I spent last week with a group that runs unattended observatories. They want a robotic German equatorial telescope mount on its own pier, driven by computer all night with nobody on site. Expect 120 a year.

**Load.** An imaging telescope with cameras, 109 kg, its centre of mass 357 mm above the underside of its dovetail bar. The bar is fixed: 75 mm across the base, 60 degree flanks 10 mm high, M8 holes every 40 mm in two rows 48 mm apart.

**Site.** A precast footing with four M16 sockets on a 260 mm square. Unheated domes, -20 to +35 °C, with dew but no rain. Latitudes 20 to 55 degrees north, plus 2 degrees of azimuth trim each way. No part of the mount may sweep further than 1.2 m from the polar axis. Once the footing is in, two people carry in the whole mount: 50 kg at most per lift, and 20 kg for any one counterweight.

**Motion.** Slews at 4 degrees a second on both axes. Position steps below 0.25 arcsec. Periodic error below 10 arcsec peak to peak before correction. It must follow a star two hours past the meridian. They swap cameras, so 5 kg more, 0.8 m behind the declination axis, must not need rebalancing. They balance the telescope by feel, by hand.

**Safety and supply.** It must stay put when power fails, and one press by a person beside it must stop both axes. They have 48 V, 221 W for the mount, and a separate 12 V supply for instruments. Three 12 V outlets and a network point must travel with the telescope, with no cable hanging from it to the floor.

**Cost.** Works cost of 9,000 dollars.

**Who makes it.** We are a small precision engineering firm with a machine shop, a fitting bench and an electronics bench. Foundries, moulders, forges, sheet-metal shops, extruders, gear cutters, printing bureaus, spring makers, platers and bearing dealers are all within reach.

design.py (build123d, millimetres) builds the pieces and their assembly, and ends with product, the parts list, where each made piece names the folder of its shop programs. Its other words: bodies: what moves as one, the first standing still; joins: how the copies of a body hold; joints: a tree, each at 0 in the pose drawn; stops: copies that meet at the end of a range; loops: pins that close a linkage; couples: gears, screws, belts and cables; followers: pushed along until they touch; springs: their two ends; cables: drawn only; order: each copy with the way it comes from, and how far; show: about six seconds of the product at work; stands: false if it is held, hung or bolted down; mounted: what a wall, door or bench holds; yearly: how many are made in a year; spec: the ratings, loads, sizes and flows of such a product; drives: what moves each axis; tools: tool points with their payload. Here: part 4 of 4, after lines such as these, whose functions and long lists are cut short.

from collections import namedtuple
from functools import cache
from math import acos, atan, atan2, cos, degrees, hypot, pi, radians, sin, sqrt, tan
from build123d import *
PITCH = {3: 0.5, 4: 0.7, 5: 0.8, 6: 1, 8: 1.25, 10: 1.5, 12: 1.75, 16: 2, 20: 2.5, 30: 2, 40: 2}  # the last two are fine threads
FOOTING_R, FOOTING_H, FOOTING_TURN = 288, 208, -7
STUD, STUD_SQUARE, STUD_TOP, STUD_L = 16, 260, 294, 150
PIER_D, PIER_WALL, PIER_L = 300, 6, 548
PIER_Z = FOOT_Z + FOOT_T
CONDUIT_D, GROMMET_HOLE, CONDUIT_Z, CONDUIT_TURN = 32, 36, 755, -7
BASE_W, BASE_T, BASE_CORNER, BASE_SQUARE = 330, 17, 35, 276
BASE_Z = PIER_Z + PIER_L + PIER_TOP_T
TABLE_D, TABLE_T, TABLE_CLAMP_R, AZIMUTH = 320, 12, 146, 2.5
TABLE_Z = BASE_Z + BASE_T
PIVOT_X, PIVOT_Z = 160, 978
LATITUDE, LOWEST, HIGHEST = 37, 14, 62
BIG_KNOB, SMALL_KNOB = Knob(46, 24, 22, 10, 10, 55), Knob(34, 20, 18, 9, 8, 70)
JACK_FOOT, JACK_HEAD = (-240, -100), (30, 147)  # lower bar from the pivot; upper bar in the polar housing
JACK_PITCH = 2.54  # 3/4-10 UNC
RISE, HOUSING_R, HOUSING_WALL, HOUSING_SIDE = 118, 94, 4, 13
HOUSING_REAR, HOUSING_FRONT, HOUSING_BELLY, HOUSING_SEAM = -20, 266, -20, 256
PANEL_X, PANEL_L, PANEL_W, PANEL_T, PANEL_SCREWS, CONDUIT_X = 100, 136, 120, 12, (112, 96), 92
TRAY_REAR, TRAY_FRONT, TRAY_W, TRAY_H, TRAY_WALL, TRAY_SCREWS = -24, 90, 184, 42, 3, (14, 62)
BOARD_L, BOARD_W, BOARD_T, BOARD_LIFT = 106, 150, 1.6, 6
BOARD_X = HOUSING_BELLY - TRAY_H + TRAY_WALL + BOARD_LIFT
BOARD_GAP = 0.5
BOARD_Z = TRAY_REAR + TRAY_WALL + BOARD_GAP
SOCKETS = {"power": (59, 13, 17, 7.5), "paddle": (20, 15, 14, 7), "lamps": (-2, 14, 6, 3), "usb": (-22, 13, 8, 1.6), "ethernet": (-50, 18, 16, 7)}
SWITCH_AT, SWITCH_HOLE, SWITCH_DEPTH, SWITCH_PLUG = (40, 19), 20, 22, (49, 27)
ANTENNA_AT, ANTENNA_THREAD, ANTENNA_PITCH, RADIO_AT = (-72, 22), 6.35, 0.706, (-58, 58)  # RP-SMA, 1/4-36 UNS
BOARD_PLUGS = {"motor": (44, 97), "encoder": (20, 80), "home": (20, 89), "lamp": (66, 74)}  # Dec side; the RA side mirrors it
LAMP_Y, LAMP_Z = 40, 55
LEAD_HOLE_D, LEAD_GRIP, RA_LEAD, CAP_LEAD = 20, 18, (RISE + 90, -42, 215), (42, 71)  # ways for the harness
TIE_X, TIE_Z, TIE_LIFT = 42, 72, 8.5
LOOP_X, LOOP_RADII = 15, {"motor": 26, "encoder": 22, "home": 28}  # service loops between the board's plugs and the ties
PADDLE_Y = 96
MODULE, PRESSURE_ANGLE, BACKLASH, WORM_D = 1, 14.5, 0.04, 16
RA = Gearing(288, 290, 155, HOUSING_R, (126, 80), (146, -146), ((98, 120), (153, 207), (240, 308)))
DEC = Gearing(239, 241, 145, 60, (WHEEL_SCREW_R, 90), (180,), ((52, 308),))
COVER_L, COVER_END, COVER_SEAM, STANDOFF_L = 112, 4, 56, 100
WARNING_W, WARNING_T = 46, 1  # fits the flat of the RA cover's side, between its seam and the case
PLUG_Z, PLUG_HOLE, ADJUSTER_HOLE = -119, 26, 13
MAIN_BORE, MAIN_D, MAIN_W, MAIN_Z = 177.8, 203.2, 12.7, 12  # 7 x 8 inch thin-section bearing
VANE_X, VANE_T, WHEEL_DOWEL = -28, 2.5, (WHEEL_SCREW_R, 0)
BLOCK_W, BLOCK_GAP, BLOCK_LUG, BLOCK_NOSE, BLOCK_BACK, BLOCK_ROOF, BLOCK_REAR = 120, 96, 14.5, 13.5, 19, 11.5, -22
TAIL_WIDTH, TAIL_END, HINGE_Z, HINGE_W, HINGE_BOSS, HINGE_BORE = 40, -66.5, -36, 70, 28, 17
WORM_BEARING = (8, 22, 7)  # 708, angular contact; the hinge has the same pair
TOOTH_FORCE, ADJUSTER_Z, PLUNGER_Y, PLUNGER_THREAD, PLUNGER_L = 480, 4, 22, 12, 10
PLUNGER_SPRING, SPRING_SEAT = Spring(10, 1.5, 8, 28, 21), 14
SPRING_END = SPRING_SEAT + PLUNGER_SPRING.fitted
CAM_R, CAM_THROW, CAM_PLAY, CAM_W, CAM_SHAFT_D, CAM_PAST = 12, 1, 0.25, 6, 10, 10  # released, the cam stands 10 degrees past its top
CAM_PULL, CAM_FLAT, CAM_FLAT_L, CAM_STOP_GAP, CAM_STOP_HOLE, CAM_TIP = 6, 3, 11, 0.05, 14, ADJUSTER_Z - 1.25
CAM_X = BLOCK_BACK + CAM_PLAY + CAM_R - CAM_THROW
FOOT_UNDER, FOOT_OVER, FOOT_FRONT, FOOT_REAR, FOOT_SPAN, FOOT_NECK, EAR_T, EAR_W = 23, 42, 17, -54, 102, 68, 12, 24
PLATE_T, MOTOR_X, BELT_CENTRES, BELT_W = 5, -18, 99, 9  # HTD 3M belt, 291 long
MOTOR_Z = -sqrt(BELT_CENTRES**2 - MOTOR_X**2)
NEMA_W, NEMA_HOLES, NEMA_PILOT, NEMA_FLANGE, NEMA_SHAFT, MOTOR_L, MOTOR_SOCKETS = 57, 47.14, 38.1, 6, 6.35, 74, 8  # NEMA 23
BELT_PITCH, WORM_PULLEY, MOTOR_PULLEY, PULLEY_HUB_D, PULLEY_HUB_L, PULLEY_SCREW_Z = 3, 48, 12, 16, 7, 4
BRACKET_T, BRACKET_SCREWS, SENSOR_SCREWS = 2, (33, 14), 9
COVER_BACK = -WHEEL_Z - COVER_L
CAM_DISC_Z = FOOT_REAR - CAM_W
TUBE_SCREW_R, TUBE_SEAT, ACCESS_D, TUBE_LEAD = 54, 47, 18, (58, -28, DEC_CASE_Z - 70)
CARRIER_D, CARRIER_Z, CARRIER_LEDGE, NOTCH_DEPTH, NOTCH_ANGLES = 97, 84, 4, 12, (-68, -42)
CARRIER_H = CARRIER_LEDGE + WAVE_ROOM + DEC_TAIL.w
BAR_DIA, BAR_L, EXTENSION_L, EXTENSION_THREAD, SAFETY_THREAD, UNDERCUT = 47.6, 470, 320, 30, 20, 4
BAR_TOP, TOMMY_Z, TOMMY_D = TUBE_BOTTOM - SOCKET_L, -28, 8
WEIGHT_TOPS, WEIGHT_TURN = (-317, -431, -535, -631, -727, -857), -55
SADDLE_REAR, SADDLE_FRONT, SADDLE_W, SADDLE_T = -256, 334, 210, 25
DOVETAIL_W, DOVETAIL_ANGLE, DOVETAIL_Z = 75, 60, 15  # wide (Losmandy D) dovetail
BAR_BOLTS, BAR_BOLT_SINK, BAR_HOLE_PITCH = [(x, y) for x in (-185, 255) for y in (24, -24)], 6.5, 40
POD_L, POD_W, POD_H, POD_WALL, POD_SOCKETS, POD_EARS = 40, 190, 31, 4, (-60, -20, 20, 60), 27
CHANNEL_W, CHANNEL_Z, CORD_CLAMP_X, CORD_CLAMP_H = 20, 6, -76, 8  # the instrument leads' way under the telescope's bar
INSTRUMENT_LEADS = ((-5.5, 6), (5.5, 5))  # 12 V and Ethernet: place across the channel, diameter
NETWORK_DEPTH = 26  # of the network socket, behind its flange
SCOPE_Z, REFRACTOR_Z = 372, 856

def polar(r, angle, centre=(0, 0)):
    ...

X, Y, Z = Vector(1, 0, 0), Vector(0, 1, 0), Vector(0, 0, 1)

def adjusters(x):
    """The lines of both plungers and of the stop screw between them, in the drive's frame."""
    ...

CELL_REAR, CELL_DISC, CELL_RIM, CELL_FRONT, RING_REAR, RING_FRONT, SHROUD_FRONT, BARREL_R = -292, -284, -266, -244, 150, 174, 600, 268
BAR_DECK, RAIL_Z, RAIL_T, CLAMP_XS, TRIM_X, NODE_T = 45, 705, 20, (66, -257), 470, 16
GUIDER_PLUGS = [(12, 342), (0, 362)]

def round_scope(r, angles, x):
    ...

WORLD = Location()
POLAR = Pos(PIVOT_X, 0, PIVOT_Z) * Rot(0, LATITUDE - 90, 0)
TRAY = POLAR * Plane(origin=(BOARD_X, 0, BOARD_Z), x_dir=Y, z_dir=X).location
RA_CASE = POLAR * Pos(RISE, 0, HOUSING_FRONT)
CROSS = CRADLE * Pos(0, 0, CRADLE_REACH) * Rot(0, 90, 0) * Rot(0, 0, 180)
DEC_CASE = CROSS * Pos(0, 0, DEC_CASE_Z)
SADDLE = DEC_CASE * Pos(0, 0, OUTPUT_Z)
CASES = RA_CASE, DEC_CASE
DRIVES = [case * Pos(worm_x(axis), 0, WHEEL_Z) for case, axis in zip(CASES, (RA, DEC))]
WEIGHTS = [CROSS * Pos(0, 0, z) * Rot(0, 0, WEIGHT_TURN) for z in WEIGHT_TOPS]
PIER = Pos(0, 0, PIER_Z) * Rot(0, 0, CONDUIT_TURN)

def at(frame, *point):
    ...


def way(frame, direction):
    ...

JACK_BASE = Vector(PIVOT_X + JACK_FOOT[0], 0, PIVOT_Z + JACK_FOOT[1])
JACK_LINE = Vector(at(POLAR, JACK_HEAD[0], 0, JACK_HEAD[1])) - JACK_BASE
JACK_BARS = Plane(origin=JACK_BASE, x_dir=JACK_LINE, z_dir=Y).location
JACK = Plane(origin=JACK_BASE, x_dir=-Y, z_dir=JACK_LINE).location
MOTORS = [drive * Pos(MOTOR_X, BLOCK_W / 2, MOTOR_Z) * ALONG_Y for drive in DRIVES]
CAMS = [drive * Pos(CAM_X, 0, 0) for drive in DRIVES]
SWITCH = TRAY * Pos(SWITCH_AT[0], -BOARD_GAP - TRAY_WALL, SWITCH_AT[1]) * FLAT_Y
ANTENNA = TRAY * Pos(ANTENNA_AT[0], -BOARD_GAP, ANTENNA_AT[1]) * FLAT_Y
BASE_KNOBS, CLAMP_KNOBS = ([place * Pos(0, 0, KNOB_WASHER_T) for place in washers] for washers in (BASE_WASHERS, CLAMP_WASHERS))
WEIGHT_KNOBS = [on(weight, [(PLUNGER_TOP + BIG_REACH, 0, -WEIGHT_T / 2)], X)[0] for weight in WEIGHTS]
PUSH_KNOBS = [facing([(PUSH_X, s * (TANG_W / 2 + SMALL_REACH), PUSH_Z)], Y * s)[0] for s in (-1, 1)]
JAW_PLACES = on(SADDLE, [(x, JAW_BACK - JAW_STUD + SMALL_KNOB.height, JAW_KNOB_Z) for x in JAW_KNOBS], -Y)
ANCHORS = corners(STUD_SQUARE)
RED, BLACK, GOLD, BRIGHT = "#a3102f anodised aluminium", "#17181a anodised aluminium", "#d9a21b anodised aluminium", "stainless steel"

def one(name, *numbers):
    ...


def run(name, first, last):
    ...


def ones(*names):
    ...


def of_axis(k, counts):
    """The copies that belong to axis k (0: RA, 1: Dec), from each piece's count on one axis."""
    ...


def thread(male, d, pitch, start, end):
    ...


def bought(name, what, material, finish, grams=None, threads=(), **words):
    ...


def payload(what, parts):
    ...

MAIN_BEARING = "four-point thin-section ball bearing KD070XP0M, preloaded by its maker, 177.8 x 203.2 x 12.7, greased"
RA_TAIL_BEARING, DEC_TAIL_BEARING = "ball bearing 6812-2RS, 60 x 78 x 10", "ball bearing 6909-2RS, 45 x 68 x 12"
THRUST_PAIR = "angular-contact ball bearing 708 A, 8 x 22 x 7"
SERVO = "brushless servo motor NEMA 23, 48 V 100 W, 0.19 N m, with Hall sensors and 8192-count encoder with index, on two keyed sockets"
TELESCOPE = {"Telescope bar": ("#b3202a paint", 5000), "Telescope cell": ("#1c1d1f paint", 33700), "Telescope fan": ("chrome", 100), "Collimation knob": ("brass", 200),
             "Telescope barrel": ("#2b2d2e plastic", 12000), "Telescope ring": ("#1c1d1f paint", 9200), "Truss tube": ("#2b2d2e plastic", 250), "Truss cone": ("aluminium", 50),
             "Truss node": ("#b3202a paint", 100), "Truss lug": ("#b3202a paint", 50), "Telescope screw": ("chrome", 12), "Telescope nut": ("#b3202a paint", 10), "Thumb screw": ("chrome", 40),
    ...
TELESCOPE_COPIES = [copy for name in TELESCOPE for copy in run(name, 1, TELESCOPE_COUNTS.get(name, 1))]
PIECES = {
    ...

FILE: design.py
    **bought("RA wave washer", "wave washer for bearing preload, 71 x 77 x 0.6, 150 N at a height of 3", "spring steel", "steel", flexible=True),
    **bought("Dec wave washer", "wave washer for bearing preload, 61 x 67 x 0.6, 150 N at a height of 3", "spring steel", "steel", flexible=True),
    **bought("Small knob stud", f"ROD M{SMALL_KNOB.thread}x{SMALL_KNOB.stud}", "stainless steel 304", BRIGHT),
    **bought("Footing", "precast concrete footing with four M16 sockets", "concrete", "#b9b9ba paint", 112000,
             [thread(False, STUD, 2, (x, y, FOOTING_H), (x, y, STUD_TOP - STUD_L - 4)) for x, y in ANCHORS]),
    "Anchor stud": {"bought": f"ROD M{STUD}x{STUD_L}", "finish": "zinc steel"}, "Anchor nut": {"bought": f"ISO4032 M{STUD}", "finish": "zinc steel"},
    **bought("Anchor washer", "large washer ISO 7093, 17 x 50 x 3", "steel", "zinc steel"), **bought("Washer", "ISO7089 M10", "stainless steel 304", BRIGHT),
    **bought("Clamp washer", "acetal washer 10.5 x 20 x 2", "acetal (POM)", "black plastic"), **bought("Cable tie", "cable tie on an adhesive pad 20 x 20", "PA6", "black plastic"),
    **bought("Pier grommet", "grommet for 32 mm conduit, 7.5 mm wall", "rubber EPDM", "black rubber"), **bought("Panel grommet", "grommet for 32 mm conduit, 3 mm wall", "rubber EPDM", "black rubber"),
    **bought("Lead grommet", "slit sleeve grommet 16 x 20 x 18", "rubber EPDM", "black rubber"), **bought("Mouth grommet", "sleeve grommet 44 x 50 x 27", "rubber EPDM", "black rubber"),
    **bought("Cord clamp", "twin cord clamp for leads of 6 and 5 mm", "PA6", "black plastic"),
    **bought("Warning plate", f"engraved self-adhesive plate {WARNING_W} x {WARNING_W} x {WARNING_T}: BOLT RA, WEIGHT SHAFT DOWN, BEFORE WEIGHTS OR TELESCOPE GO ON OR COME OFF. KEEP BOLTED UNTIL BOTH ARE ON", "aluminium", GOLD),
    **bought("Adjuster plug", f"push-in plug for a {ADJUSTER_HOLE} mm hole", "rubber EPDM", "black rubber"),
    **bought("Power switch", "round rocker switch, 60 V DC 10 A, for a 20.2 mm hole", "PA6", "black plastic", 6),
    **bought("Antenna socket", "RP-SMA bulkhead socket on a U.FL pigtail", "brass", "gold", 4, [thread(True, ANTENNA_THREAD, ANTENNA_PITCH, (0, 0, 11), (0, 0, 0))]),
    **bought("Antenna nut", "nut 1/4-36 UNS", "brass", "gold", None, [thread(False, ANTENNA_THREAD, ANTENNA_PITCH, (0, 0, 0), (0, 0, 2))]),
    **bought("Antenna", "stub antenna 2.4 GHz, RP-SMA", "ABS", "black plastic", 4, [thread(False, ANTENNA_THREAD, ANTENNA_PITCH, (0, 0, 0), (0, 0, 5))]),
    **bought("Cover plug", "push-in plug for a 26 mm hole", "rubber EPDM", "black rubber"), **bought("Tube plug", "ribbed plug for an 18 mm hole", "rubber EPDM", "black rubber"),
    **bought("Hand paddle", "hand paddle with joystick, rate switch, latching normally closed stop button and torch, 3.3 V", "ABS", "black plastic", 180), **bought("Bubble level", "bull's-eye level 18 x 8", "acrylic", "#b8d94a plastic"),
    **bought("Lower bush", "wrapped bronze bush ISO 3547, 20 x 23 x 10", "phosphor bronze", "bronze"), **bought("Upper bush", "wrapped bronze bush ISO 3547, 35 x 39 x 15", "phosphor bronze", "bronze"),
    **bought("Thrust bearing", "needle thrust bearing AXK 2035 with two AS races", "bearing steel", "steel", 18), "Work lamp": {"bought": "LED 5", "finish": "red plastic"},
    **bought("Main bearing outer ring", MAIN_BEARING, "bearing steel", "steel", 250), **bought("Main bearing inner ring", MAIN_BEARING, "bearing steel", "steel", 200),
    **bought("RA tail bearing outer ring", RA_TAIL_BEARING, "bearing steel", "steel", 58), **bought("RA tail bearing inner ring", RA_TAIL_BEARING, "bearing steel", "steel", 46),
    **bought("Dec tail bearing outer ring", DEC_TAIL_BEARING, "bearing steel", "steel", 76), **bought("Dec tail bearing inner ring", DEC_TAIL_BEARING, "bearing steel", "steel", 52),
    **bought("Worm bearing outer ring", THRUST_PAIR, "bearing steel", "steel", 8), **bought("Worm bearing inner ring", THRUST_PAIR, "bearing steel", "steel", 4),
    **bought("Hinge bearing outer ring", THRUST_PAIR, "bearing steel", "steel", 8), **bought("Hinge bearing inner ring", THRUST_PAIR, "bearing steel", "steel", 4),
    **bought("Servo motor", SERVO, "steel", "black paint", 450), **bought("Servo rotor", SERVO, "steel", "steel", 150),
    **{name: {"bought": f"HTD 3M pulley, {teeth} teeth, bore {bore}", "material": "aluminium", "finish": "aluminium",
              "threads": [thread(False, 4, PITCH[4], (PULLEY_HUB_D / 2, 0, PULLEY_SCREW_Z), (bore / 2, 0, PULLEY_SCREW_Z))]}
       for name, teeth, bore in (("Worm pulley", WORM_PULLEY, WORM_BEARING[0]), ("Motor pulley", MOTOR_PULLEY, NEMA_SHAFT))},
    **bought("Belt", f"toothed belt HTD 291-3M-{BELT_W}", "rubber CR", "black rubber"),
    **bought("Home sensor", "slotted optical switch 5 V with plug", "PC", "black plastic", 4, [thread(False, 3, PITCH[3], (0, y, 0), (0, y, -4)) for y in (SENSOR_SCREWS, -SENSOR_SCREWS)]),
    **bought("Power socket", "XT60 panel socket 12 V 30 A", "PA6", "yellow plastic", 8), **bought("Network socket", "RJ45 panel jack, punched down from the side", "PA6", "black plastic", 8),
    **payload("imaging telescope with piggyback refractor and cameras, on a wide dovetail bar", TELESCOPE)}
# the bar comes with the telescope, but is bolted to the saddle
PIECES["Telescope bar"].update(prop=False, threads=[thread(False, 8, PITCH[8], (x, y, DOVETAIL_Z), (x, y, BAR_DECK)) for x, y in BAR_BOLTS])

# For loading, each lock hole screw is swapped for a locking bolt (M8 x 35 into the RA wheel, M8 x 20 into the Dec hub); the mount is drawn ready to run, without them

# what stands with an axis's gear case, what turns with its wheel, and what swings with its worm block
WITH_CASE = {"Lock hole screw": 1, "Main bearing outer ring": 1, "Bearing ring": 1, "Ring screw": 16, "Worm foot": 1, "Foot screw": 4, "Foot dowel": 2,
             "Hinge screw": 2, "Hinge nut": 2, "Hinge bearing inner ring": 2, "Plunger spring": 2, "Plunger screw": 2, "Adjuster plug": 3, "Release spring": 1, "Sensor bracket": 1, "Bracket screw": 2,
             "Home sensor": 1, "Sensor screw": 2, "Lid screw": 8, "Cover standoff": 4, "Cover screw": 4, "Cover plug": 1, "Lead grommet": 1}
WITH_WHEEL = {"Main bearing inner ring": 1, "Bearing shim": 1, "Hub": 1, "Hub dowel": 1, "Shaft screw": 8, "Wheel screw": 12, "Wheel dowel": 1}
WITH_BLOCK = {"Worm block": 1, "Cam stop screw": 1, "Hinge spacer": 1, "Hinge bearing outer ring": 2, "Worm bearing outer ring": 2, "Bearing cap": 1, "Motor plate": 1, "Plate screw": 3, "Servo motor": 1, "Motor screw": 4,
              "Motor nut": 4, "Bearing cap screw": 3, "Preload screw": 1, "Preload nut": 1, "Disc spring": 1, "Belt": 1}
AXES = (("RA", "polar housing", "Dec unit", RA), ("Dec", "Dec unit", "saddle", DEC))
BODIES = {
    "pier": ones("Footing", "Pier tube", "Base plate"),
    "wedge": [*ones("Turntable", "Azimuth tang", "Bubble level", "West cheek", "East cheek"), *run("Tang screw", 1, 2), *run("Cheek screw", 1, 6), *run("Brace", 1, 2), *run("Brace screw", 1, 8), *run("Lower bush", 1, 2)],
    "west push screw": ones("Small knob", "Small knob stud"), "east push screw": ["Small knob-2", "Small knob stud-2"],
    "jack foot": ones("Lower bar", "Jack spigot", "Thrust bearing"), "jack sleeve": ones("Jack sleeve", "Sleeve set screw"), "jack screw": ones("Jack screw", "Upper bar"),
    "polar housing": [*ones("Polar housing", "Rear cap", "Rear panel", "Board tray", "Controller board", "RA case", "RA cover", "Warning plate", "Panel grommet"), *run("RA lid", 1, 2), *run("Pivot bolt", 1, 2),
                      *run("Pivot nut", 1, 2), *run("Washer", 7, 8), *run("Cable tie", 1, 2), *run("Upper bush", 1, 2),
                      *run("Clamp washer", 1, 4), *run("Star knob", 5, 8), *run("Knob stud", 5, 8), *run("Rear cap screw", 1, 6), *run("Dowel", 1, 4), *run("Panel screw", 1, 4), *run("Tray screw", 1, 4),
                      *run("Board screw", 1, 6), *run("Work lamp", 1, 2), *ones("Power switch", "Antenna socket", "Antenna nut", "Antenna"), *run("Case screw", 1, 6),
                      *ones("RA tail bearing outer ring", "RA wave washer"), *of_axis(0, WITH_CASE)],
    "Dec unit": [*ones("RA shaft", "RA wheel", "Cradle", "Cradle dowel", "Dec tube", "Tube hatch", "Dec case", "Dec cover", "Socket cap", "Weight shaft", "Shaft extension", "Safety knob"),
                 *ones("RA tail bearing inner ring", "RA shaft nut", "Mouth grommet", "Tail carrier", "Dec tail bearing outer ring", "Dec wave washer"), *run("Dec lid", 1, 2), "Dowel-5", *run("Hatch screw", 1, 2),
                 *run("Case screw", 7, 14), *run("Cradle bolt", 1, 4), *run("Tube plug", 1, 4), *run("Socket cap screw", 1, 8), *run("Counterweight", 1, 6), *run("Weight plunger", 1, 6),
                 *run("Star knob", 9, 14), *run("Knob stud", 9, 14), *of_axis(0, WITH_WHEEL), *of_axis(1, WITH_CASE)],
    "saddle": [*ones("Dec shaft", "Dec tail bearing inner ring", "Dec shaft nut", "Dec wheel", "Saddle", "Dovetail jaw", "Instrument pod", "Network socket", "Cord clamp", "Cord clamp screw"),
               *run("Saddle bolt", 1, 4), *run("Jaw screw", 1, 6), *run("Pod screw", 1, 2),
               *run("Power socket", 1, 3), *run("Socket screw", 1, 8), *run("Small knob", 3, 6), *run("Jaw knob stud", 1, 4), *run("Jaw washer", 1, 6), *run("Bar bolt", 1, 4), *run("Bar washer", 1, 4),
               *of_axis(1, WITH_WHEEL), *TELESCOPE_COPIES]}

JOINS = [["Pier tube-1", "Pier foot-1", "weld"], ["Pier tube-1", "Pier top-1", "weld"],  # MIG fillets all round
         ["Centre pin-1", "Base plate-1", "press"], ["Jack spigot-1", "Lower bar-1", "press"], ["Dowel-5", "Dec tube-1", "press"], *[[copy, "Polar housing-1", "press"] for copy in run("Dowel", 1, 4) + run("Upper bush", 1, 2)],
         ["Lower bush-1", "West cheek-1", "press"], ["Lower bush-2", "East cheek-1", "press"],
         ["Pier grommet-1", "Pier tube-1", "snap"], ["Panel grommet-1", "Rear panel-1", "snap"], ["Lead grommet-1", "Polar housing-1", "snap"], ["Lead grommet-2", "Dec tube-1", "snap"],
         *[[plug, "Dec tube-1", "press"] for plug in run("Tube plug", 1, 4)], ["Hand paddle-1", "Paddle screw-1", "rests"],
         ["Bubble level-1", "Turntable-1", "glue"], ["Warning plate-1", "RA cover-1", "glue"], *[[lamp, "Board tray-1", "glue"] for lamp in run("Work lamp", 1, 2)], *[[tie, "Polar housing-1", "glue"] for tie in run("Cable tie", 1, 2)],
         ["Mouth grommet-1", "Cradle-1", "press"], ["Tail carrier-1", "Dec tube-1", "glue"], ["Power switch-1", "Board tray-1", "snap"], ["Cradle dowel-1", "Cradle-1", "press"],
         ["Telescope bar-1", "Dovetail jaw-1", "clamp"]]  # with its screws eased the jaw slides 7 mm; it is drawn shut, as one with the saddle
# threads that are set once and kept so by thread locker
LOCKED = [("Sleeve set screw-1", "Jack sleeve-1"), ("Jack screw-1", "Upper bar-1"), *[(screw, "Base plate-1") for screw in ("Paddle screw-1", *run("Hold-down screw", 1, 2))],
          *[(f"Jaw knob stud-{n}", f"Small knob-{n + 2}") for n in range(1, 5)],
          *[(f"{stud}-{n}", f"{knob}-{n}") for knob, stud, count in (("Star knob", "Knob stud", 14), ("Small knob", "Small knob stud", 2)) for n in range(1, count + 1)]]


def hinge(name, on_body, moves, frame, point, direction, **words):
    return {"name": name, "type": "hinge", "on": on_body, "moves": moves, "at": at(frame, *point), "axis": way(frame, direction), **words}


def jack_length(latitude):
    return (Vector(at(Pos(PIVOT_X, 0, PIVOT_Z) * Rot(0, latitude - 90, 0), JACK_HEAD[0], 0, JACK_HEAD[1])) - JACK_BASE).length


PAYLOAD, BACK_OFF = 109, 7 * 360
LIFT = degrees(atan((CAM_THROW * (1 + cos(radians(CAM_PAST))) - CAM_PLAY) / (HINGE_Z - FOOT_REAR + CAM_PULL)))
# The turntable's screws and the cheeks' knobs are eased before azimuth or altitude is set, and the weights slide when their knobs are eased; all are drawn tight, without joints of their own
JOINTS = [
    hinge("azimuth", "pier", "wedge", WORLD, (0, 0, TABLE_Z), Z, range=[-AZIMUTH, AZIMUTH], after={"west push": BACK_OFF, "east push": BACK_OFF}, holds_by=["Washer-5", "Turntable-1"]),
    *[{**hinge(f"{side} push", "pier", f"{side} push screw", knob, (0, 0, 0), Z), "type": "screw", "pitch": PITCH[SMALL_KNOB.thread], "range": [0, 34 * 360], "comes_out": True}
      for side, knob in zip(("west", "east"), PUSH_KNOBS)],
    hinge("altitude", "wedge", "polar housing", POLAR, (0, 0, 0), Y, range=[LOWEST - LATITUDE, HIGHEST - LATITUDE], holds_by=["Clamp washer-2", "West cheek-1"]),
    hinge("jack swing", "wedge", "jack foot", JACK_BARS, (0, 0, 0), Z),
    hinge("jack turn", "jack foot", "jack sleeve", JACK, (0, 0, 0), Z),
    {**hinge("jack lift", "jack foot", "jack screw", JACK, (0, 0, 0), Z), "type": "slide", "range": [jack_length(a) - JACK_LINE.length for a in (LOWEST, HIGHEST)]},
    hinge("RA", "polar housing", "Dec unit", RA_CASE, (0, 0, MAIN_Z), Z, range=[-135, 135]),
    hinge("Dec", "Dec unit", "saddle", DEC_CASE, (0, 0, MAIN_Z), Z, range=[-170, 170])]
STOPS = [*[{"joint": "azimuth", "at": a, "between": ["Turntable-1", "Turntable clamp screw-1"]} for a in (-AZIMUTH, AZIMUTH)],
         *[{"joint": "altitude", "at": a - LATITUDE, "between": ["Knob stud-6", "West cheek-1"]} for a in (LOWEST, HIGHEST)],
         *[{"joint": f"{side} push", "at": 0, "between": [f"Small knob stud-{k}", "Azimuth tang-1"]} for k, side in ((1, "west"), (2, "east"))]]
COUPLES = [{"follows": "jack lift", "drive": "jack turn", "ratio": -JACK_PITCH / 360, "between": ["Jack screw-1", "Jack sleeve-1"]}]
FOLLOWERS, SPRINGS, MOTOR_DRIVES = [], [], []
# The axes are rated at the tooth force that the springs hold in mesh, 1.5 A in the motor. The bridges' own limit gives the peak, 600 N on the teeth
CURRENT_LIMIT, TORQUE_CONSTANT, EFFICIENCY = 1.9, 0.093, 0.42  # A; N m/A; belt and greased worm together
for k, (name, fixed, _, axis) in enumerate(AXES):
    n, drive, ratio = k + 1, DRIVES[k], axis.teeth * WORM_PULLEY / MOTOR_PULLEY
    BODIES[f"{name} block"] = of_axis(k, WITH_BLOCK)
    BODIES[f"{name} worm"] = of_axis(k, {"Worm": 1, "Worm bearing inner ring": 2, "Worm pulley": 1, "Pulley set screw": 1})
    BODIES[f"{name} rotor"] = [f"Servo rotor-{n}", f"Motor pulley-{n}", f"Pulley set screw-{n + 2}"]
    BODIES[f"{name} release"] = of_axis(k, {"Release cam": 1, "Gate pin": 1, "Release knob": 1, "Release set screw": 1})
    JOINTS += [hinge(f"{name} mesh", fixed, f"{name} block", drive, (0, 0, HINGE_Z), Y, range=[0, LIFT]), hinge(f"{name} worm", f"{name} block", f"{name} worm", drive, (0, 0, 0), Y),
               hinge(f"{name} motor", f"{name} block", f"{name} rotor", MOTORS[k], (0, 0, 0), Z),
               {**hinge(f"{name} release", fixed, f"{name} release", drive, (CAM_X, 0, FOOT_REAR), Z), "type": "turn-slide", "range": {"slide": [-CAM_PULL, 0], "turn": [0, 180]},
                "after": {f"{name} release.slide": -CAM_PULL}, "holds_by": [f"Gate pin-{n}", f"Worm foot-{n}"]}]
    STOPS += [{"joint": f"{name} release.slide", "at": a, "between": [f"Release cam-{n}", copy]} for a, copy in ((-CAM_PULL, f"{name} cover-1"), (0, f"Worm foot-{n}"))]
    STOPS += [{"joint": f"{name} release.turn", "at": a, "between": [f"Gate pin-{n}", f"Worm foot-{n}"]} for a in (0, 180)]
    COUPLES += [{"follows": f"{name} worm", "drive": name, "ratio": -axis.teeth, "between": [f"Worm-{n}", f"{name} wheel-1"]},
                {"follows": f"{name} motor", "drive": f"{name} worm", "between": [f"Motor pulley-{n}", f"Worm pulley-{n}"], "belt": f"Belt-{n}"}]
    # the springs press the worm against the wheel, where the block's range begins; the cam stands clear and touches only to lift it
    FOLLOWERS.append({"joint": f"{name} mesh", "between": [f"Worm block-{n}", f"Release cam-{n}"], "toward": -1})
    SPRINGS += [{"copy": f"Plunger spring-{2 * k + j}", "from": [f"{name} block", at(drive, *seat)], "to": [fixed, at(drive, *end)]}
                for j, seat, end in zip((1, 2), adjusters(SPRING_SEAT)[::2], adjusters(SPRING_END)[::2])]
    SPRINGS.append({"copy": f"Release spring-{n}", "from": [fixed, at(CAMS[k], 0, 0, COVER_BACK + COVER_END)], "to": [f"{name} release", at(CAMS[k], 0, 0, CAM_DISC_Z)]})
    MOTOR_DRIVES.append({"joint": name, "by": [f"Servo motor-{n}", f"Servo rotor-{n}"], "rated": round(TOOTH_FORCE * MODULE * axis.teeth / 2000), "peak": round(CURRENT_LIMIT * TORQUE_CONSTANT * ratio * EFFICIENCY), "speed": 4, "brake": False})
    JOINS.append([f"Main bearing inner ring-{n}", f"Hub-{n}", "press"])  # the bearing is warmed and shrunk on
    JOINS += [[a, b, "press"] for a, b in (
        (f"{name} tail bearing inner ring-1", f"{name} shaft-1"), (f"Hub dowel-{n}", f"Hub-{n}"), (f"Wheel dowel-{n}", f"Hub-{n}"), (f"Gate pin-{n}", f"Release cam-{n}"),
        *[pair for j in (2 * n - 1, 2 * n) for pair in ((f"Worm bearing inner ring-{j}", f"Worm-{n}"), (f"Hinge bearing outer ring-{j}", f"Worm block-{n}"), (f"Foot dowel-{j}", f"{name} case-1"))])]
    JOINS += [[f"Hinge spacer-{n}", f"Worm block-{n}", "glue"], [f"Cover plug-{n}", f"{name} cover-1", "snap"], *[[plug, f"{name} case-1", "snap"] for plug in of_axis(k, {"Adjuster plug": 3})]]
    LOCKED += [(f"{name} shaft nut-1", f"{name} shaft-1"), (f"Cam stop screw-{n}", f"Worm block-{n}"), (f"Pulley set screw-{n}", f"Worm pulley-{n}"), (f"Pulley set screw-{n + 2}", f"Motor pulley-{n}"),
               (f"Release set screw-{n}", f"Release knob-{n}"), *[(screw, f"Worm foot-{n}") for screw in of_axis(k, {"Plunger screw": 2})]]
JOINS += [[*pair, "glue"] for pair in LOCKED]


def put(names, frame=WORLD, direction=Z, travel=40):
    return {"put": names, "from": way(frame, direction), "travel": travel}


def first(*names):
    return {"put": list(names)}


def group(name, steps, *how):
    return [{"group": name, "steps": steps}, put([f"@{name}"], *how)]


def knobs(kind, stud, start, places, skip=0):
    """Each knob takes its stud on the bench, and is then screwed home."""
    return [step for n, place in enumerate(places, start) for step in group(f"{kind} {n}", [first(f"{kind}-{n}"), put([f"{stud}-{n - skip}"], place, Z, 75)], place, Z, 60)]


def spindle_steps(k):
    name, case, n = AXES[k][0], CASES[k], k + 1
    bench = [first(f"Hub-{n}"), put([f"{name} shaft-1"], case, -Z), put(of_axis(k, {"Shaft screw": 8}), case, -Z), put([f"Hub dowel-{n}", f"Wheel dowel-{n}"], case), put([f"Bearing shim-{n}"], case, Z, 70),
             put(of_axis(k, {"Main bearing inner ring": 1, "Main bearing outer ring": 1}), case, Z, 70), put(ones(f"{name} tail bearing inner ring", f"{name} tail bearing outer ring"), case, -Z),
             put([f"{name} shaft nut-1"], case, -Z)]
    return [put([f"Lock hole screw-{n}"], case, -Z, 15), *group(f"{name} spindle", bench, case, Z, 360), put([f"Bearing ring-{n}"], case, Z, 60),
            put(of_axis(k, {"Ring screw": 16}), case), put([f"{name} wheel-1"], case, Z, 70), put(of_axis(k, {"Wheel screw": 12}), case)]


def drive_steps(k):
    """The drive is built on the bench. Once its foot is dowelled to the case, stop screw and plungers are set through the case's wall, with the worm in mesh."""
    name, drive, n = AXES[k][0], DRIVES[k], k + 1

    def both_ends(*kinds):
        return [put([f"{kind}-{j}" for kind in kinds], drive, Y * s) for j, s in ((2 * n - 1, -1), (2 * n, 1))]

    def all_of(kind, count, *how):
        return put(of_axis(k, {kind: count}), drive, *how)

    bench = [first(f"Worm block-{n}"), all_of("Cam stop screw", 1, X), all_of("Hinge spacer", 1, Y, 95), *both_ends("Hinge bearing inner ring", "Hinge bearing outer ring"),
             *group(f"{name} bearing cap", [first(f"Bearing cap-{n}"), all_of("Preload screw", 1, Y, 25), all_of("Disc spring", 1, Y, 15)], drive, -Y), all_of("Bearing cap screw", 3, -Y),
             *group(f"{name} worm", [first(f"Worm-{n}"), *both_ends("Worm bearing inner ring", "Worm bearing outer ring")], drive, Y, 130),
             all_of("Worm foot", 1, X, 50), *both_ends("Hinge screw"), *both_ends("Hinge nut"), all_of("Motor plate", 1, Y), all_of("Plate screw", 3, Y), all_of("Preload nut", 1, -Y),
             put([f"Servo motor-{n}", f"Servo rotor-{n}"], drive, -Y), all_of("Motor screw", 4, Y), all_of("Motor nut", 4, -Y, 15),
             put([f"Worm pulley-{n}", f"Motor pulley-{n}"], drive, Y), put(one("Pulley set screw", n, n + 2), drive, X), {"put": [f"Belt-{n}"], "in_place": "wound"},  # slipped over with the motor slid in
             *group(f"{name} cam", [first(f"Release cam-{n}"), all_of("Gate pin", 1, -Y, 20)], drive, -Z, 70)]
    sensor = [first(f"Sensor bracket-{n}"), all_of("Home sensor", 1, -Z), all_of("Sensor screw", 2)]
    return [{"group": f"{name} drive", "steps": bench}, {"put": [f"@{name} drive"], "path": [way(drive, X * 3), way(drive, Z * -70)]}, all_of("Foot dowel", 2, -Z), all_of("Foot screw", 4, -Z),
            all_of("Plunger spring", 2, X, 60), all_of("Plunger screw", 2, X), all_of("Adjuster plug", 3, X, 15), *group(f"{name} home", sensor, drive), all_of("Bracket screw", 2),
            put(run(f"{name} lid", 1, 2), drive), all_of("Lid screw", 8), all_of("Lead grommet", 1, X, 25), all_of("Cover standoff", 4, -Z, 15), all_of("Release spring", 1, -Z, 105),
            put([f"{name} cover-1"], drive, -Z, 130), all_of("Cover screw", 4, -Z), all_of("Cover plug", 1, X, 15), all_of("Release knob", 1, -Z), all_of("Release set screw", 1, X, 15)]


ORDER = [
    first("Footing-1"), put(run("Anchor stud", 1, 4), WORLD, Z, 80), put(run("Anchor nut", 1, 4), WORLD, Z, 70), put(run("Anchor washer", 1, 4), WORLD, Z, 60),
    *group("pier", [first("Pier foot-1"), put(["Pier tube-1"]), put(["Pier top-1"])], WORLD, Z, 60),
    *[{"put": [f"{name}-{n}"], "path": [[0, 0, 40], [x, y, 0]]} for name in ("Anchor washer", "Anchor nut") for n, (x, y) in enumerate(ANCHORS, 5)], put(["Pier grommet-1"], PIER, X),
    put(["Base plate-1"]), put(["Centre pin-1"]), put(["Azimuth block-1"], WORLD, X), put(run("Azimuth block screw", 1, 2), WORLD, X), put(run("Washer", 1, 4)), *knobs("Star knob", "Knob stud", 1, BASE_KNOBS),
    *group("wedge", [first("West cheek-1"), put(["Lower bush-1"], WORLD, Y), put(run("Brace", 1, 2), WORLD, Y), put(run("Brace screw", 1, 4), WORLD, -Y),
                     *group("jack foot", [first("Lower bar-1"), put(["Jack spigot-1"], JACK), put(["Thrust bearing-1"], JACK), put(["Jack sleeve-1"], JACK), put(["Sleeve set screw-1"], JACK, X, 15)], WORLD, Y),
                     *group("east cheek", [first("East cheek-1"), put(["Lower bush-2"], WORLD, -Y)], WORLD, Y), put(run("Brace screw", 5, 8), WORLD, Y), put(["Turntable-1"], WORLD, -Z), put(run("Cheek screw", 1, 6), WORLD, -Z),
                     put(ones("Azimuth tang", "Bubble level")), put(run("Tang screw", 1, 2))]),
    put(run("Thrust washer", 1, 2)), put(run("Disc spring", 3, 4)), put(run("Disc spring", 5, 6)), put(run("Hold-down screw", 1, 2)),
    put(run("Washer", 5, 6)), put(run("Turntable clamp screw", 1, 2)), *knobs("Small knob", "Small knob stud", 1, PUSH_KNOBS),
    *group("polar housing", [first("Polar housing-1"), put(run("Dowel", 1, 2), POLAR, -Z), put(run("Dowel", 3, 4), POLAR), put(["Cable tie-1"], POLAR, Y, 10), put(["Cable tie-2"], POLAR, -Y, 10),
                             put(["Upper bush-1"], WORLD, -Y), put(["Upper bush-2"], WORLD, Y), put(["Upper bar-1"], WORLD, Y, 200), put(["Jack screw-1"], JACK, -Z, 60),
                             *group("controller", [first("Board tray-1"), put(run("Work lamp", 1, 2), TRAY), put(["Controller board-1"], TRAY), put(run("Board screw", 1, 6), TRAY),
                                                   put(["Power switch-1"], SWITCH), put(["Antenna socket-1"], ANTENNA, -Z, 15), put(["Antenna nut-1"], ANTENNA), put(["Antenna-1"], ANTENNA)], POLAR, -X),
                             put(run("Tray screw", 1, 4), POLAR, -X)], JACK, Z, 260),  # turning the sleeve draws the jack screw in
    put(["Pivot bolt-1", *run("Clamp washer", 1, 2)], WORLD, -Y), put(["Pivot bolt-2", *run("Clamp washer", 3, 4)], WORLD, Y), *knobs("Star knob", "Knob stud", 5, CLAMP_KNOBS),
    *[{"put": [copy], "path": [way(POLAR, Y * 20 * s), way(POLAR, Z * -40)]} for n, s in ((1, 1), (2, -1)) for copy in (f"Washer-{6 + n}", f"Pivot nut-{n}")],
    put(["RA case-1"], POLAR), put(run("Case screw", 1, 6), POLAR, Z, 70), *spindle_steps(0),
    *group("rear cap", [first("Rear cap-1"), put(["RA wave washer-1"], POLAR)], POLAR, -Z), put(run("Rear cap screw", 1, 6), POLAR, -Z),
    put(["Rear panel-1"], POLAR, -Z), put([*run("Panel screw", 1, 4), "Panel grommet-1"], POLAR, -Z), *drive_steps(0), put(["Warning plate-1"], POLAR, Y, 15),
    *group("cradle", [first("Cradle-1"), put(["Cradle dowel-1"], POLAR), put(["Mouth grommet-1"], POLAR, -Z)], POLAR), put(["Dec tube-1"], POLAR), put(run("Cradle bolt", 1, 4), POLAR, Z, 150),
    *group("tail carrier", [first("Tail carrier-1"), put(["Dec wave washer-1"], CROSS)], CROSS, Z, 170), put(["Dowel-5"], CROSS), put(["Dec case-1"], CROSS), put(run("Case screw", 7, 14), CROSS, Z, 70),
    *spindle_steps(1), put(["Socket cap-1"], CROSS, -Z), put(run("Socket cap screw", 1, 8), CROSS, -Z), *drive_steps(1), put(run("Tube plug", 1, 4), POLAR), put(["Tube hatch-1"], POLAR), put(run("Hatch screw", 1, 2), POLAR),
    *group("saddle", [first("Saddle-1"), put(["Instrument pod-1"], CROSS, -Z), put(run("Pod screw", 1, 2), CROSS, -Z),
                      put([*run("Power socket", 1, 3), "Network socket-1"], SADDLE, -X), put(run("Socket screw", 1, 8), SADDLE, -X)], CROSS),
    put(run("Saddle bolt", 1, 4), CROSS), put(["Cord clamp-1"], CROSS), put(["Cord clamp screw-1"], CROSS),
    put(["Dovetail jaw-1"], CROSS), put(run("Jaw washer", 1, 6), CROSS), put(run("Jaw screw", 1, 6), CROSS), put(["Weight shaft-1"], CROSS, -Z), put(["Shaft extension-1"], CROSS, -Z),
    *[step for n, weight in enumerate(WEIGHTS, 1) for step in group(f"weight {n}", [first(f"Counterweight-{n}"), put([f"Weight plunger-{n}"], weight, X, 80), *knobs("Star knob", "Knob stud", 8 + n, [WEIGHT_KNOBS[n - 1]])],
                                                                    CROSS, -Z, WEIGHT_TOPS[n - 1] - BAR_TOP + BAR_L + EXTENSION_L + 5)],
    put(["Safety knob-1"], CROSS, -Z), put(TELESCOPE_COPIES, SADDLE, X, 640), *knobs("Small knob", "Jaw knob stud", 3, JAW_PLACES, 2),
    put(run("Bar washer", 1, 4), SADDLE, -Z, 15), put(run("Bar bolt", 1, 4), SADDLE, -Z), put(["Paddle screw-1"], WORLD, X),
    {"put": ["Hand paddle-1"], "path": [[0, 0, 8], [30, 0, 0]]}]


def cable(d, finish, *legs):
    """Legs are (body, frame, points); at each point the cable heads from the point before to the one after."""
    stops = [(body, Vector(at(frame, *p))) for body, frame, points in legs for p in points]
    steps = [(b[1] - a[1]).normalized() for a, b in zip(stops, stops[1:])]
    return {"d": d, "finish": finish, "through": [[body, list(p), list((a + b).normalized())] for (body, p), a, b in zip(stops, steps[:1] + steps, steps + steps[-1:])]}


def bundled(lead, x0, x1, y, z, side=-1):
    """A lead's straight way through a tie or grommet that it shares with two others."""
    dy, dz = {"motor": (-2.4, 0), "encoder": (2.8, -1.8), "home": (2.3, 2.6)}[lead]
    return [(x, y - side * dy, z + dz) for x in (x0, (x0 + x1) / 2, x1)]


def from_plug(lead, side):
    """From its plug on the board through one full loop to its tie. The loop pays out 130 mm or more, so the tray can be drawn out behind the wedge with its leads plugged in."""
    (across, along), r = BOARD_PLUGS[lead], LOOP_RADII[lead]
    plug, tie = Vector(BOARD_X + BOARD_T + 6, side * across, BOARD_Z + along), bundled(lead, TIE_X - 3, TIE_X + 3, side * (HOUSING_R - HOUSING_SIDE - TIE_LIFT), TIE_Z, side)
    loop = []
    for k in range(9):
        _, y, z = plug + (Vector(tie[0]) - plug) * (k + 1) / 10
        loop.append((LOOP_X + r * sin(k * pi / 4), y, z - r + r * cos(k * pi / 4)))
    return "polar housing", POLAR, [tuple(plug), tuple(plug + X * 16), *loop, *tie]


def grommeted(lead, mouth):
    return bundled(lead, mouth[0] - LEAD_GRIP - 2, mouth[0] + 3, *mouth[1:])


def notched(angle):
    """A lead's straight way past the Dec tail bearing."""
    return [(*polar((CARRIER_D - NOTCH_DEPTH - 1) / 2, angle), CARRIER_Z + dz) for dz in (-6, CARRIER_H / 2, CARRIER_H + 6)]


def round_the_tail(y):
    return [(x, y, z) for x, z in (polar(24, a, (76, HOUSING_REAR + 4)) for a in range(180, 361, 45))]


def to_sensor(body, drive):
    return body, drive, [(-12, -62, -72), (12, -76, -47), (16, -78, -8), (6, -77, 15), (VANE_X + 6, -62, 18), (VANE_X, -30, 15), (VANE_X, -13, 15)]


def to_motor(body, drive, side):
    z, end = MOTOR_Z + side * MOTOR_SOCKETS, BLOCK_W / 2 - MOTOR_L
    return body, drive, [(MOTOR_X - 24, -46, MOTOR_Z + 5 + side * 4), (MOTOR_X - 6, -36, z + 1), (MOTOR_X, end - 4, z), (MOTOR_X, end + 9, z)]


def instrument_lead(finish, y, d, *in_pod):
    """It turns from the RA shaft into the Dec shaft in one slack bow, and twists on the axis between there and the saddle's clamp."""
    near, floor = 0.7 * y, CHANNEL_Z + d / 2
    bow = [(x, near, z) for x, z in ((-40, -2), (-14, -3), (8, 10), (15, 34), (8, 62), (1, 95))]
    return cable(d, finish, ("polar housing", POLAR, [(CONDUIT_X + 4, -near, -50), (CONDUIT_X + 10, -near, -30), (RISE + 4, -near, 30)]), ("Dec unit", POLAR, [(RISE + 4, -near, 200), (RISE, -near, 335)]), ("Dec unit", CROSS, bow),
                 ("saddle", SADDLE, [(5, near, -60), (4, near, -14), (-4, near, 4), (-24, y, 11.5), *[(CORD_CLAMP_X + dx, y, floor) for dx in (20, 0, -20)], (-200, near, 11.5), (-219, near, 11.5), (-233, near, 5.5), *in_pod]))


def on_telescope(d, *points):
    return cable(d, "black rubber", ("saddle", SADDLE, points))


def from_socket(name, *points):
    x, _, _, lift = SOCKETS[name]
    return ("polar housing", TRAY, [(x, y, BOARD_T + lift) for y in (0, -45)]), ("pier", WORLD, points)

# Supply: an outside 48 V 4.6 A 221 W unit feeds the latching inlet J1 (Mini-Fit Jr., 600 V 9 A). Fuse F1 (6.3 A), the power switch (on J2, 2 mm leads) and the soft-start transistor Q1 lie in its plus lead.
#   The power switch cuts both drives. The paddle's stop button is a normally closed loop from J10.1 to J10.5, which the board pulls to stop: with the button pressed, a core broken or the plug out,
#   the gates U9 and U10 hold both bridges in reset, whatever the controller does. The controller reads the loop too, and arms again only on a new command.
#   48 V rail, 4.6 A: bridges U3 and U4 (3 A, limited to 1.9 A) and the step-downs U1 and U5.  12 V rail, 0.5 A from U5: the bridges' gates.
#   5 V rail, 1 A from U1: encoders, Hall sensors, home sensors, work lamps.
#   3.3 V rail, 0.5 A from U2: controller U6 with USB, Ethernet chip U8, Wi-Fi module A1 (pigtail to the antenna), clock U7 (cell BT1), current amplifiers U11 to U14, paddle.
#   RA motor (2 A; 1.5 A at the rated torque): U3, phases on J3 (6 mm lead), encoder with index and Hall sensors on J5 (4 mm).  Dec motor: U4, J4 and J6, the same leads through the RA shaft. Each lead has a plug at both ends.
#   Shunts in two phases of each motor give the controller its current: it holds that to the rated 1.5 A, and halts both axes when a collision keeps it there. There is no clutch, so the pointing model stays true.
#   RA home sensor: J7 (3 mm).  Dec home sensor: J8, through the RA shaft. The vane tells the way home, the encoder's index the exact place.
#   Work lamps: J9 and J14, switched by Q2.  Paddle: J10.  No brakes: the worms lock themselves.
#   12 V for the instruments (15 A, from the user's own fused supply) and Ethernet run through both shafts to the pod; they are drawn only from the conduit's mouth on
CABLES = [
    cable(6, "black rubber", from_plug("motor", -1), ("polar housing", POLAR, [(62, -74, 77), (105, -68, 122), (155, -50, 200), *grommeted("motor", RA_LEAD)]), to_motor("RA block", DRIVES[0], 1)),
    cable(4, "black rubber", from_plug("encoder", -1), ("polar housing", POLAR, [(63, -68, 74), (108, -62, 118), (158, -44, 197), *grommeted("encoder", RA_LEAD)]), to_motor("RA block", DRIVES[0], -1)),
    cable(3, "grey rubber", from_plug("home", -1), ("polar housing", POLAR, [(60, -68.5, 80), (102, -62, 126), (152, -44, 203), *grommeted("home", RA_LEAD), (232, -46, 224)]), to_sensor("polar housing", DRIVES[0])),
    cable(6, "black rubber", from_plug("motor", 1), ("polar housing", POLAR, [(62, 73, 67), (75, 63, 48), (68, 42, 26), (55, 19, 6), *round_the_tail(11), (RISE - 14, 11, 40)]), ("Dec unit", POLAR, [(RISE - 10, 12, 200), (RISE - 6, 14, 325)]),
          ("Dec unit", CROSS, [(-38, -14, -5), (-14, -21, 6), (6, -33, 38), *notched(-65), (13, -31, 141), *grommeted("motor", TUBE_LEAD)]), to_motor("Dec block", DRIVES[1], 1)),
    cable(4, "black rubber", from_plug("encoder", 1), ("polar housing", POLAR, [(59, 67, 66), (69, 57, 50), (64, 34, 30), (55, 9, 9), *round_the_tail(2), (RISE - 16, 2, 40)]), ("Dec unit", POLAR, [(RISE - 15, 7, 200), (RISE - 11, 12, 325)]),
          ("Dec unit", CROSS, [(-38, -12, -11), (-10, -18, -1), (14, -29, 34), *notched(-55), (23, -27, 145), *grommeted("encoder", TUBE_LEAD)]), to_motor("Dec block", DRIVES[1], -1)),
    cable(3, "grey rubber", from_plug("home", 1), ("polar housing", POLAR, [(60, 66, 73), (70, 52, 58), (65, 26, 36), (55, -1, 12), *round_the_tail(-9), (RISE - 14, -10, 40)]), ("Dec unit", POLAR, [(RISE - 14, 2, 200), (RISE - 15, 9, 325)]),
          ("Dec unit", CROSS, [(-38, -9, -15), (-6, -15, -7), (22, -25, 30), *notched(-46), (27, -23, 154), *grommeted("home", TUBE_LEAD), (84, -36, 184)]), to_sensor("Dec unit", DRIVES[1])),
    instrument_lead("red rubber", *INSTRUMENT_LEADS[0], (-237, -7, -6), (SADDLE_REAR + 18.5, POD_SOCKETS[1] + 5, -20)),
    instrument_lead("blue rubber", *INSTRUMENT_LEADS[1], (-236, 7, -7), (-233, 22, -22), (-234, 38, -20), (SADDLE_REAR + NETWORK_DEPTH - 5, POD_SOCKETS[3] - 9.3, -15)),
    *[cable(4, "red rubber", ("saddle", SADDLE, [(SADDLE_REAR + 16, a, -14), (SADDLE_REAR + 30, (a + b) / 2, -14), (SADDLE_REAR + 16, b, -14)])) for a, b in zip(POD_SOCKETS[:2], POD_SOCKETS[1:3])],
    *[cable(1.2, finish, ("polar housing", TRAY, [(s * LAMP_Y, LAMP_Z + dy, -2), (s * 66, LAMP_Z + 10 + dy, -3), (s * 77.2, LAMP_Z + 14 + dy, 0), (s * 75, LAMP_Z + 17 + dy, 13), (s * BOARD_PLUGS["lamp"][0] + dy, BOARD_PLUGS["lamp"][1], BOARD_T + 6)]))
      for s in (1, -1) for finish, dy in (("red rubber", -1), ("black rubber", 1))],
    *[cable(2, "red rubber", ("polar housing", TRAY, [(SWITCH_AT[0] + s * 3.5, SWITCH_DEPTH - BOARD_GAP - TRAY_WALL, SWITCH_AT[1]), (SWITCH_PLUG[0] + s * 3, SWITCH_PLUG[1] - 5, 22),
                                                      (SWITCH_PLUG[0] + s * 2, SWITCH_PLUG[1], BOARD_T + 9)])) for s in (1, -1)],
    cable(1.2, "black rubber", ("polar housing", TRAY, [(ANTENNA_AT[0], 8 - BOARD_GAP, ANTENNA_AT[1]), (ANTENNA_AT[0] + 1, 30, 20), (RADIO_AT[0] + 3, RADIO_AT[1] - 4, 12), (RADIO_AT[0] + 6, RADIO_AT[1] + 4.5, BOARD_T + 3)])),
    cable(CONDUIT_D, "#9a9da0 plastic", ("polar housing", POLAR, [(CONDUIT_X, 0, -44), (CONDUIT_X, 0, -52), (CONDUIT_X - 4, 0, -72)]), ("pier", WORLD, [(276, -4, 950), (256, -10, 860), (205, -18, 790)]),
          ("pier", PIER, [(PIER_D / 2 + dx, 0, CONDUIT_Z - PIER_Z + dz) for dx, dz in ((22, 5), (4, 0), (-10, 0))])),
    cable(8, "black rubber", *from_socket("power", (232, 75, 850), (208, 140, 790), (110, 165, 700), (45, 170, 540), (25, 185, 330), (5, 250, 232), (-15, 308, 186), (-20, 312, 4))),
    cable(7, "black rubber", *from_socket("ethernet", (224, -14, 884), (240, 60, 836), (218, 146, 780), (112, 178, 690), (36, 180, 540), (12, 190, 330), (-10, 250, 232), (-32, 305, 186), (-38, 312, 4))),
    # the paddle's coiled lead hangs down behind the footing and comes up again; it is drawn as thick as its coils
    cable(9, "black rubber", *from_socket("paddle", (228, 44, 872), (216, 96, 782), (213, 100, 590), (216, 104, 390), (238, 130, 255), (282, 150, 150), (292, 168, 90), (262, 208, 66), (244, 196, 130), (232, 168, 225),
                                          (203, 102, 390), (190, PADDLE_Y, 512), (174, PADDLE_Y, 640), (166, PADDLE_Y, BASE_Z + BASE_T / 2 - 140))),
    # the telescope's own leads
    *[on_telescope(d, (SADDLE_REAR - 3, y, -14), (-300, y, -5), (-365, y / 2 + 20, 110), (-440, y / 3 + 30, 212), (-513, y / 3 + 32, 252), (-626, y / 3 + 32, 238), (-773, y / 3 + 25, 256), (-850, end[0] + 15, end[1] - 45), (-858, end[0] + 4, end[1] - 12), (-830, *end))
      for d, y, end in zip((6, 5), POD_SOCKETS[2:], GUIDER_PLUGS)],
    on_telescope(5, (-699, 40, 470), (-740, 46, 476), (-840, 50, 470), (-900, 45, 425), (-845, 40, 412)),
    on_telescope(4, (-699, -20, 470), (-728, 10, 462), (-716, 66, 442), (-646, 74, 421), (-576, 72, 404), (-520, 74, 370), (-490, 72, 300), (-461, 62, 230), (-400, 56, 140), (-340, 58, 70), (CELL_RIM, 54, 76)),
    on_telescope(4, (-445, 40, 238), (-438, 40, 215), (-382, 40, 110), (-330, 44, 62), (CELL_RIM, 46, 58)),
    on_telescope(4, (-370, 70, 228), (-396, 74, 216), (-410, 82, 170), (-385, 84, 110), (-340, 82, 76), (CELL_RIM, 82, 82)),
    on_telescope(3, (-370, 70, 140), (-402, 72, 114), (-394, 74, 67), (-352, 76, 46), (-304, 76, 48), (CELL_RIM, 76, 56)),
    on_telescope(3, *[round_scope(BARREL_R + 2, [a], x)[0] for a, x in ((36, RING_REAR), (46, 125), (51, 90), (47, 56), (40, 44), (35, 60))]),
    on_telescope(10, (-105, 16, 690), (-135, 12, 686), (-160, 8, 660), *[round_scope(BARREL_R + 6, [a], x)[0] for a, x in ((85, -190), (77, -218), *[(a, CELL_FRONT + 12) for a in range(65, -66, -10)])], (-200, 75, 75), (-140, 42, BAR_DECK + 5))]

product = {
    "name": "Robotic German equatorial telescope mount on a pier",
    "yearly": 120,
    "pieces": PIECES, "bodies": BODIES, "joins": JOINS, "joints": JOINTS, "stops": STOPS, "couples": COUPLES, "followers": FOLLOWERS, "springs": SPRINGS,
    "loops": [{"between": ["jack screw", "polar housing"], "at": list(JACK_BASE + JACK_LINE), "axis": [0, 1, 0]}],
    "drives": MOTOR_DRIVES,
    "tools": [{"on": "Saddle-1", "at": at(SADDLE, 0, 0, SCOPE_Z), "payload_kg": PAYLOAD}],
    "cables": CABLES, "order": ORDER,
    "stands": False, "mounted": ["Footing-1"],  # set in the observatory's floor
    "show": [{"move": {"RA": 62, "Dec": 55}, "seconds": 1.6}, {"move": {"RA": 72}, "seconds": 0.8, "steady": True}, {"move": {"RA": -68, "Dec": -55}, "seconds": 2.4}, {"move": {"RA": 0, "Dec": 0}, "seconds": 1.5}],
    "spec": {"grams": 311000, "volts": 48, "watts": 221,
             "loads": [{"on": "Saddle-1", "newtons": round(PAYLOAD * 9.81), "way": [0, 0, -1], "at": at(SADDLE, 0, 0, SCOPE_Z)}]}}
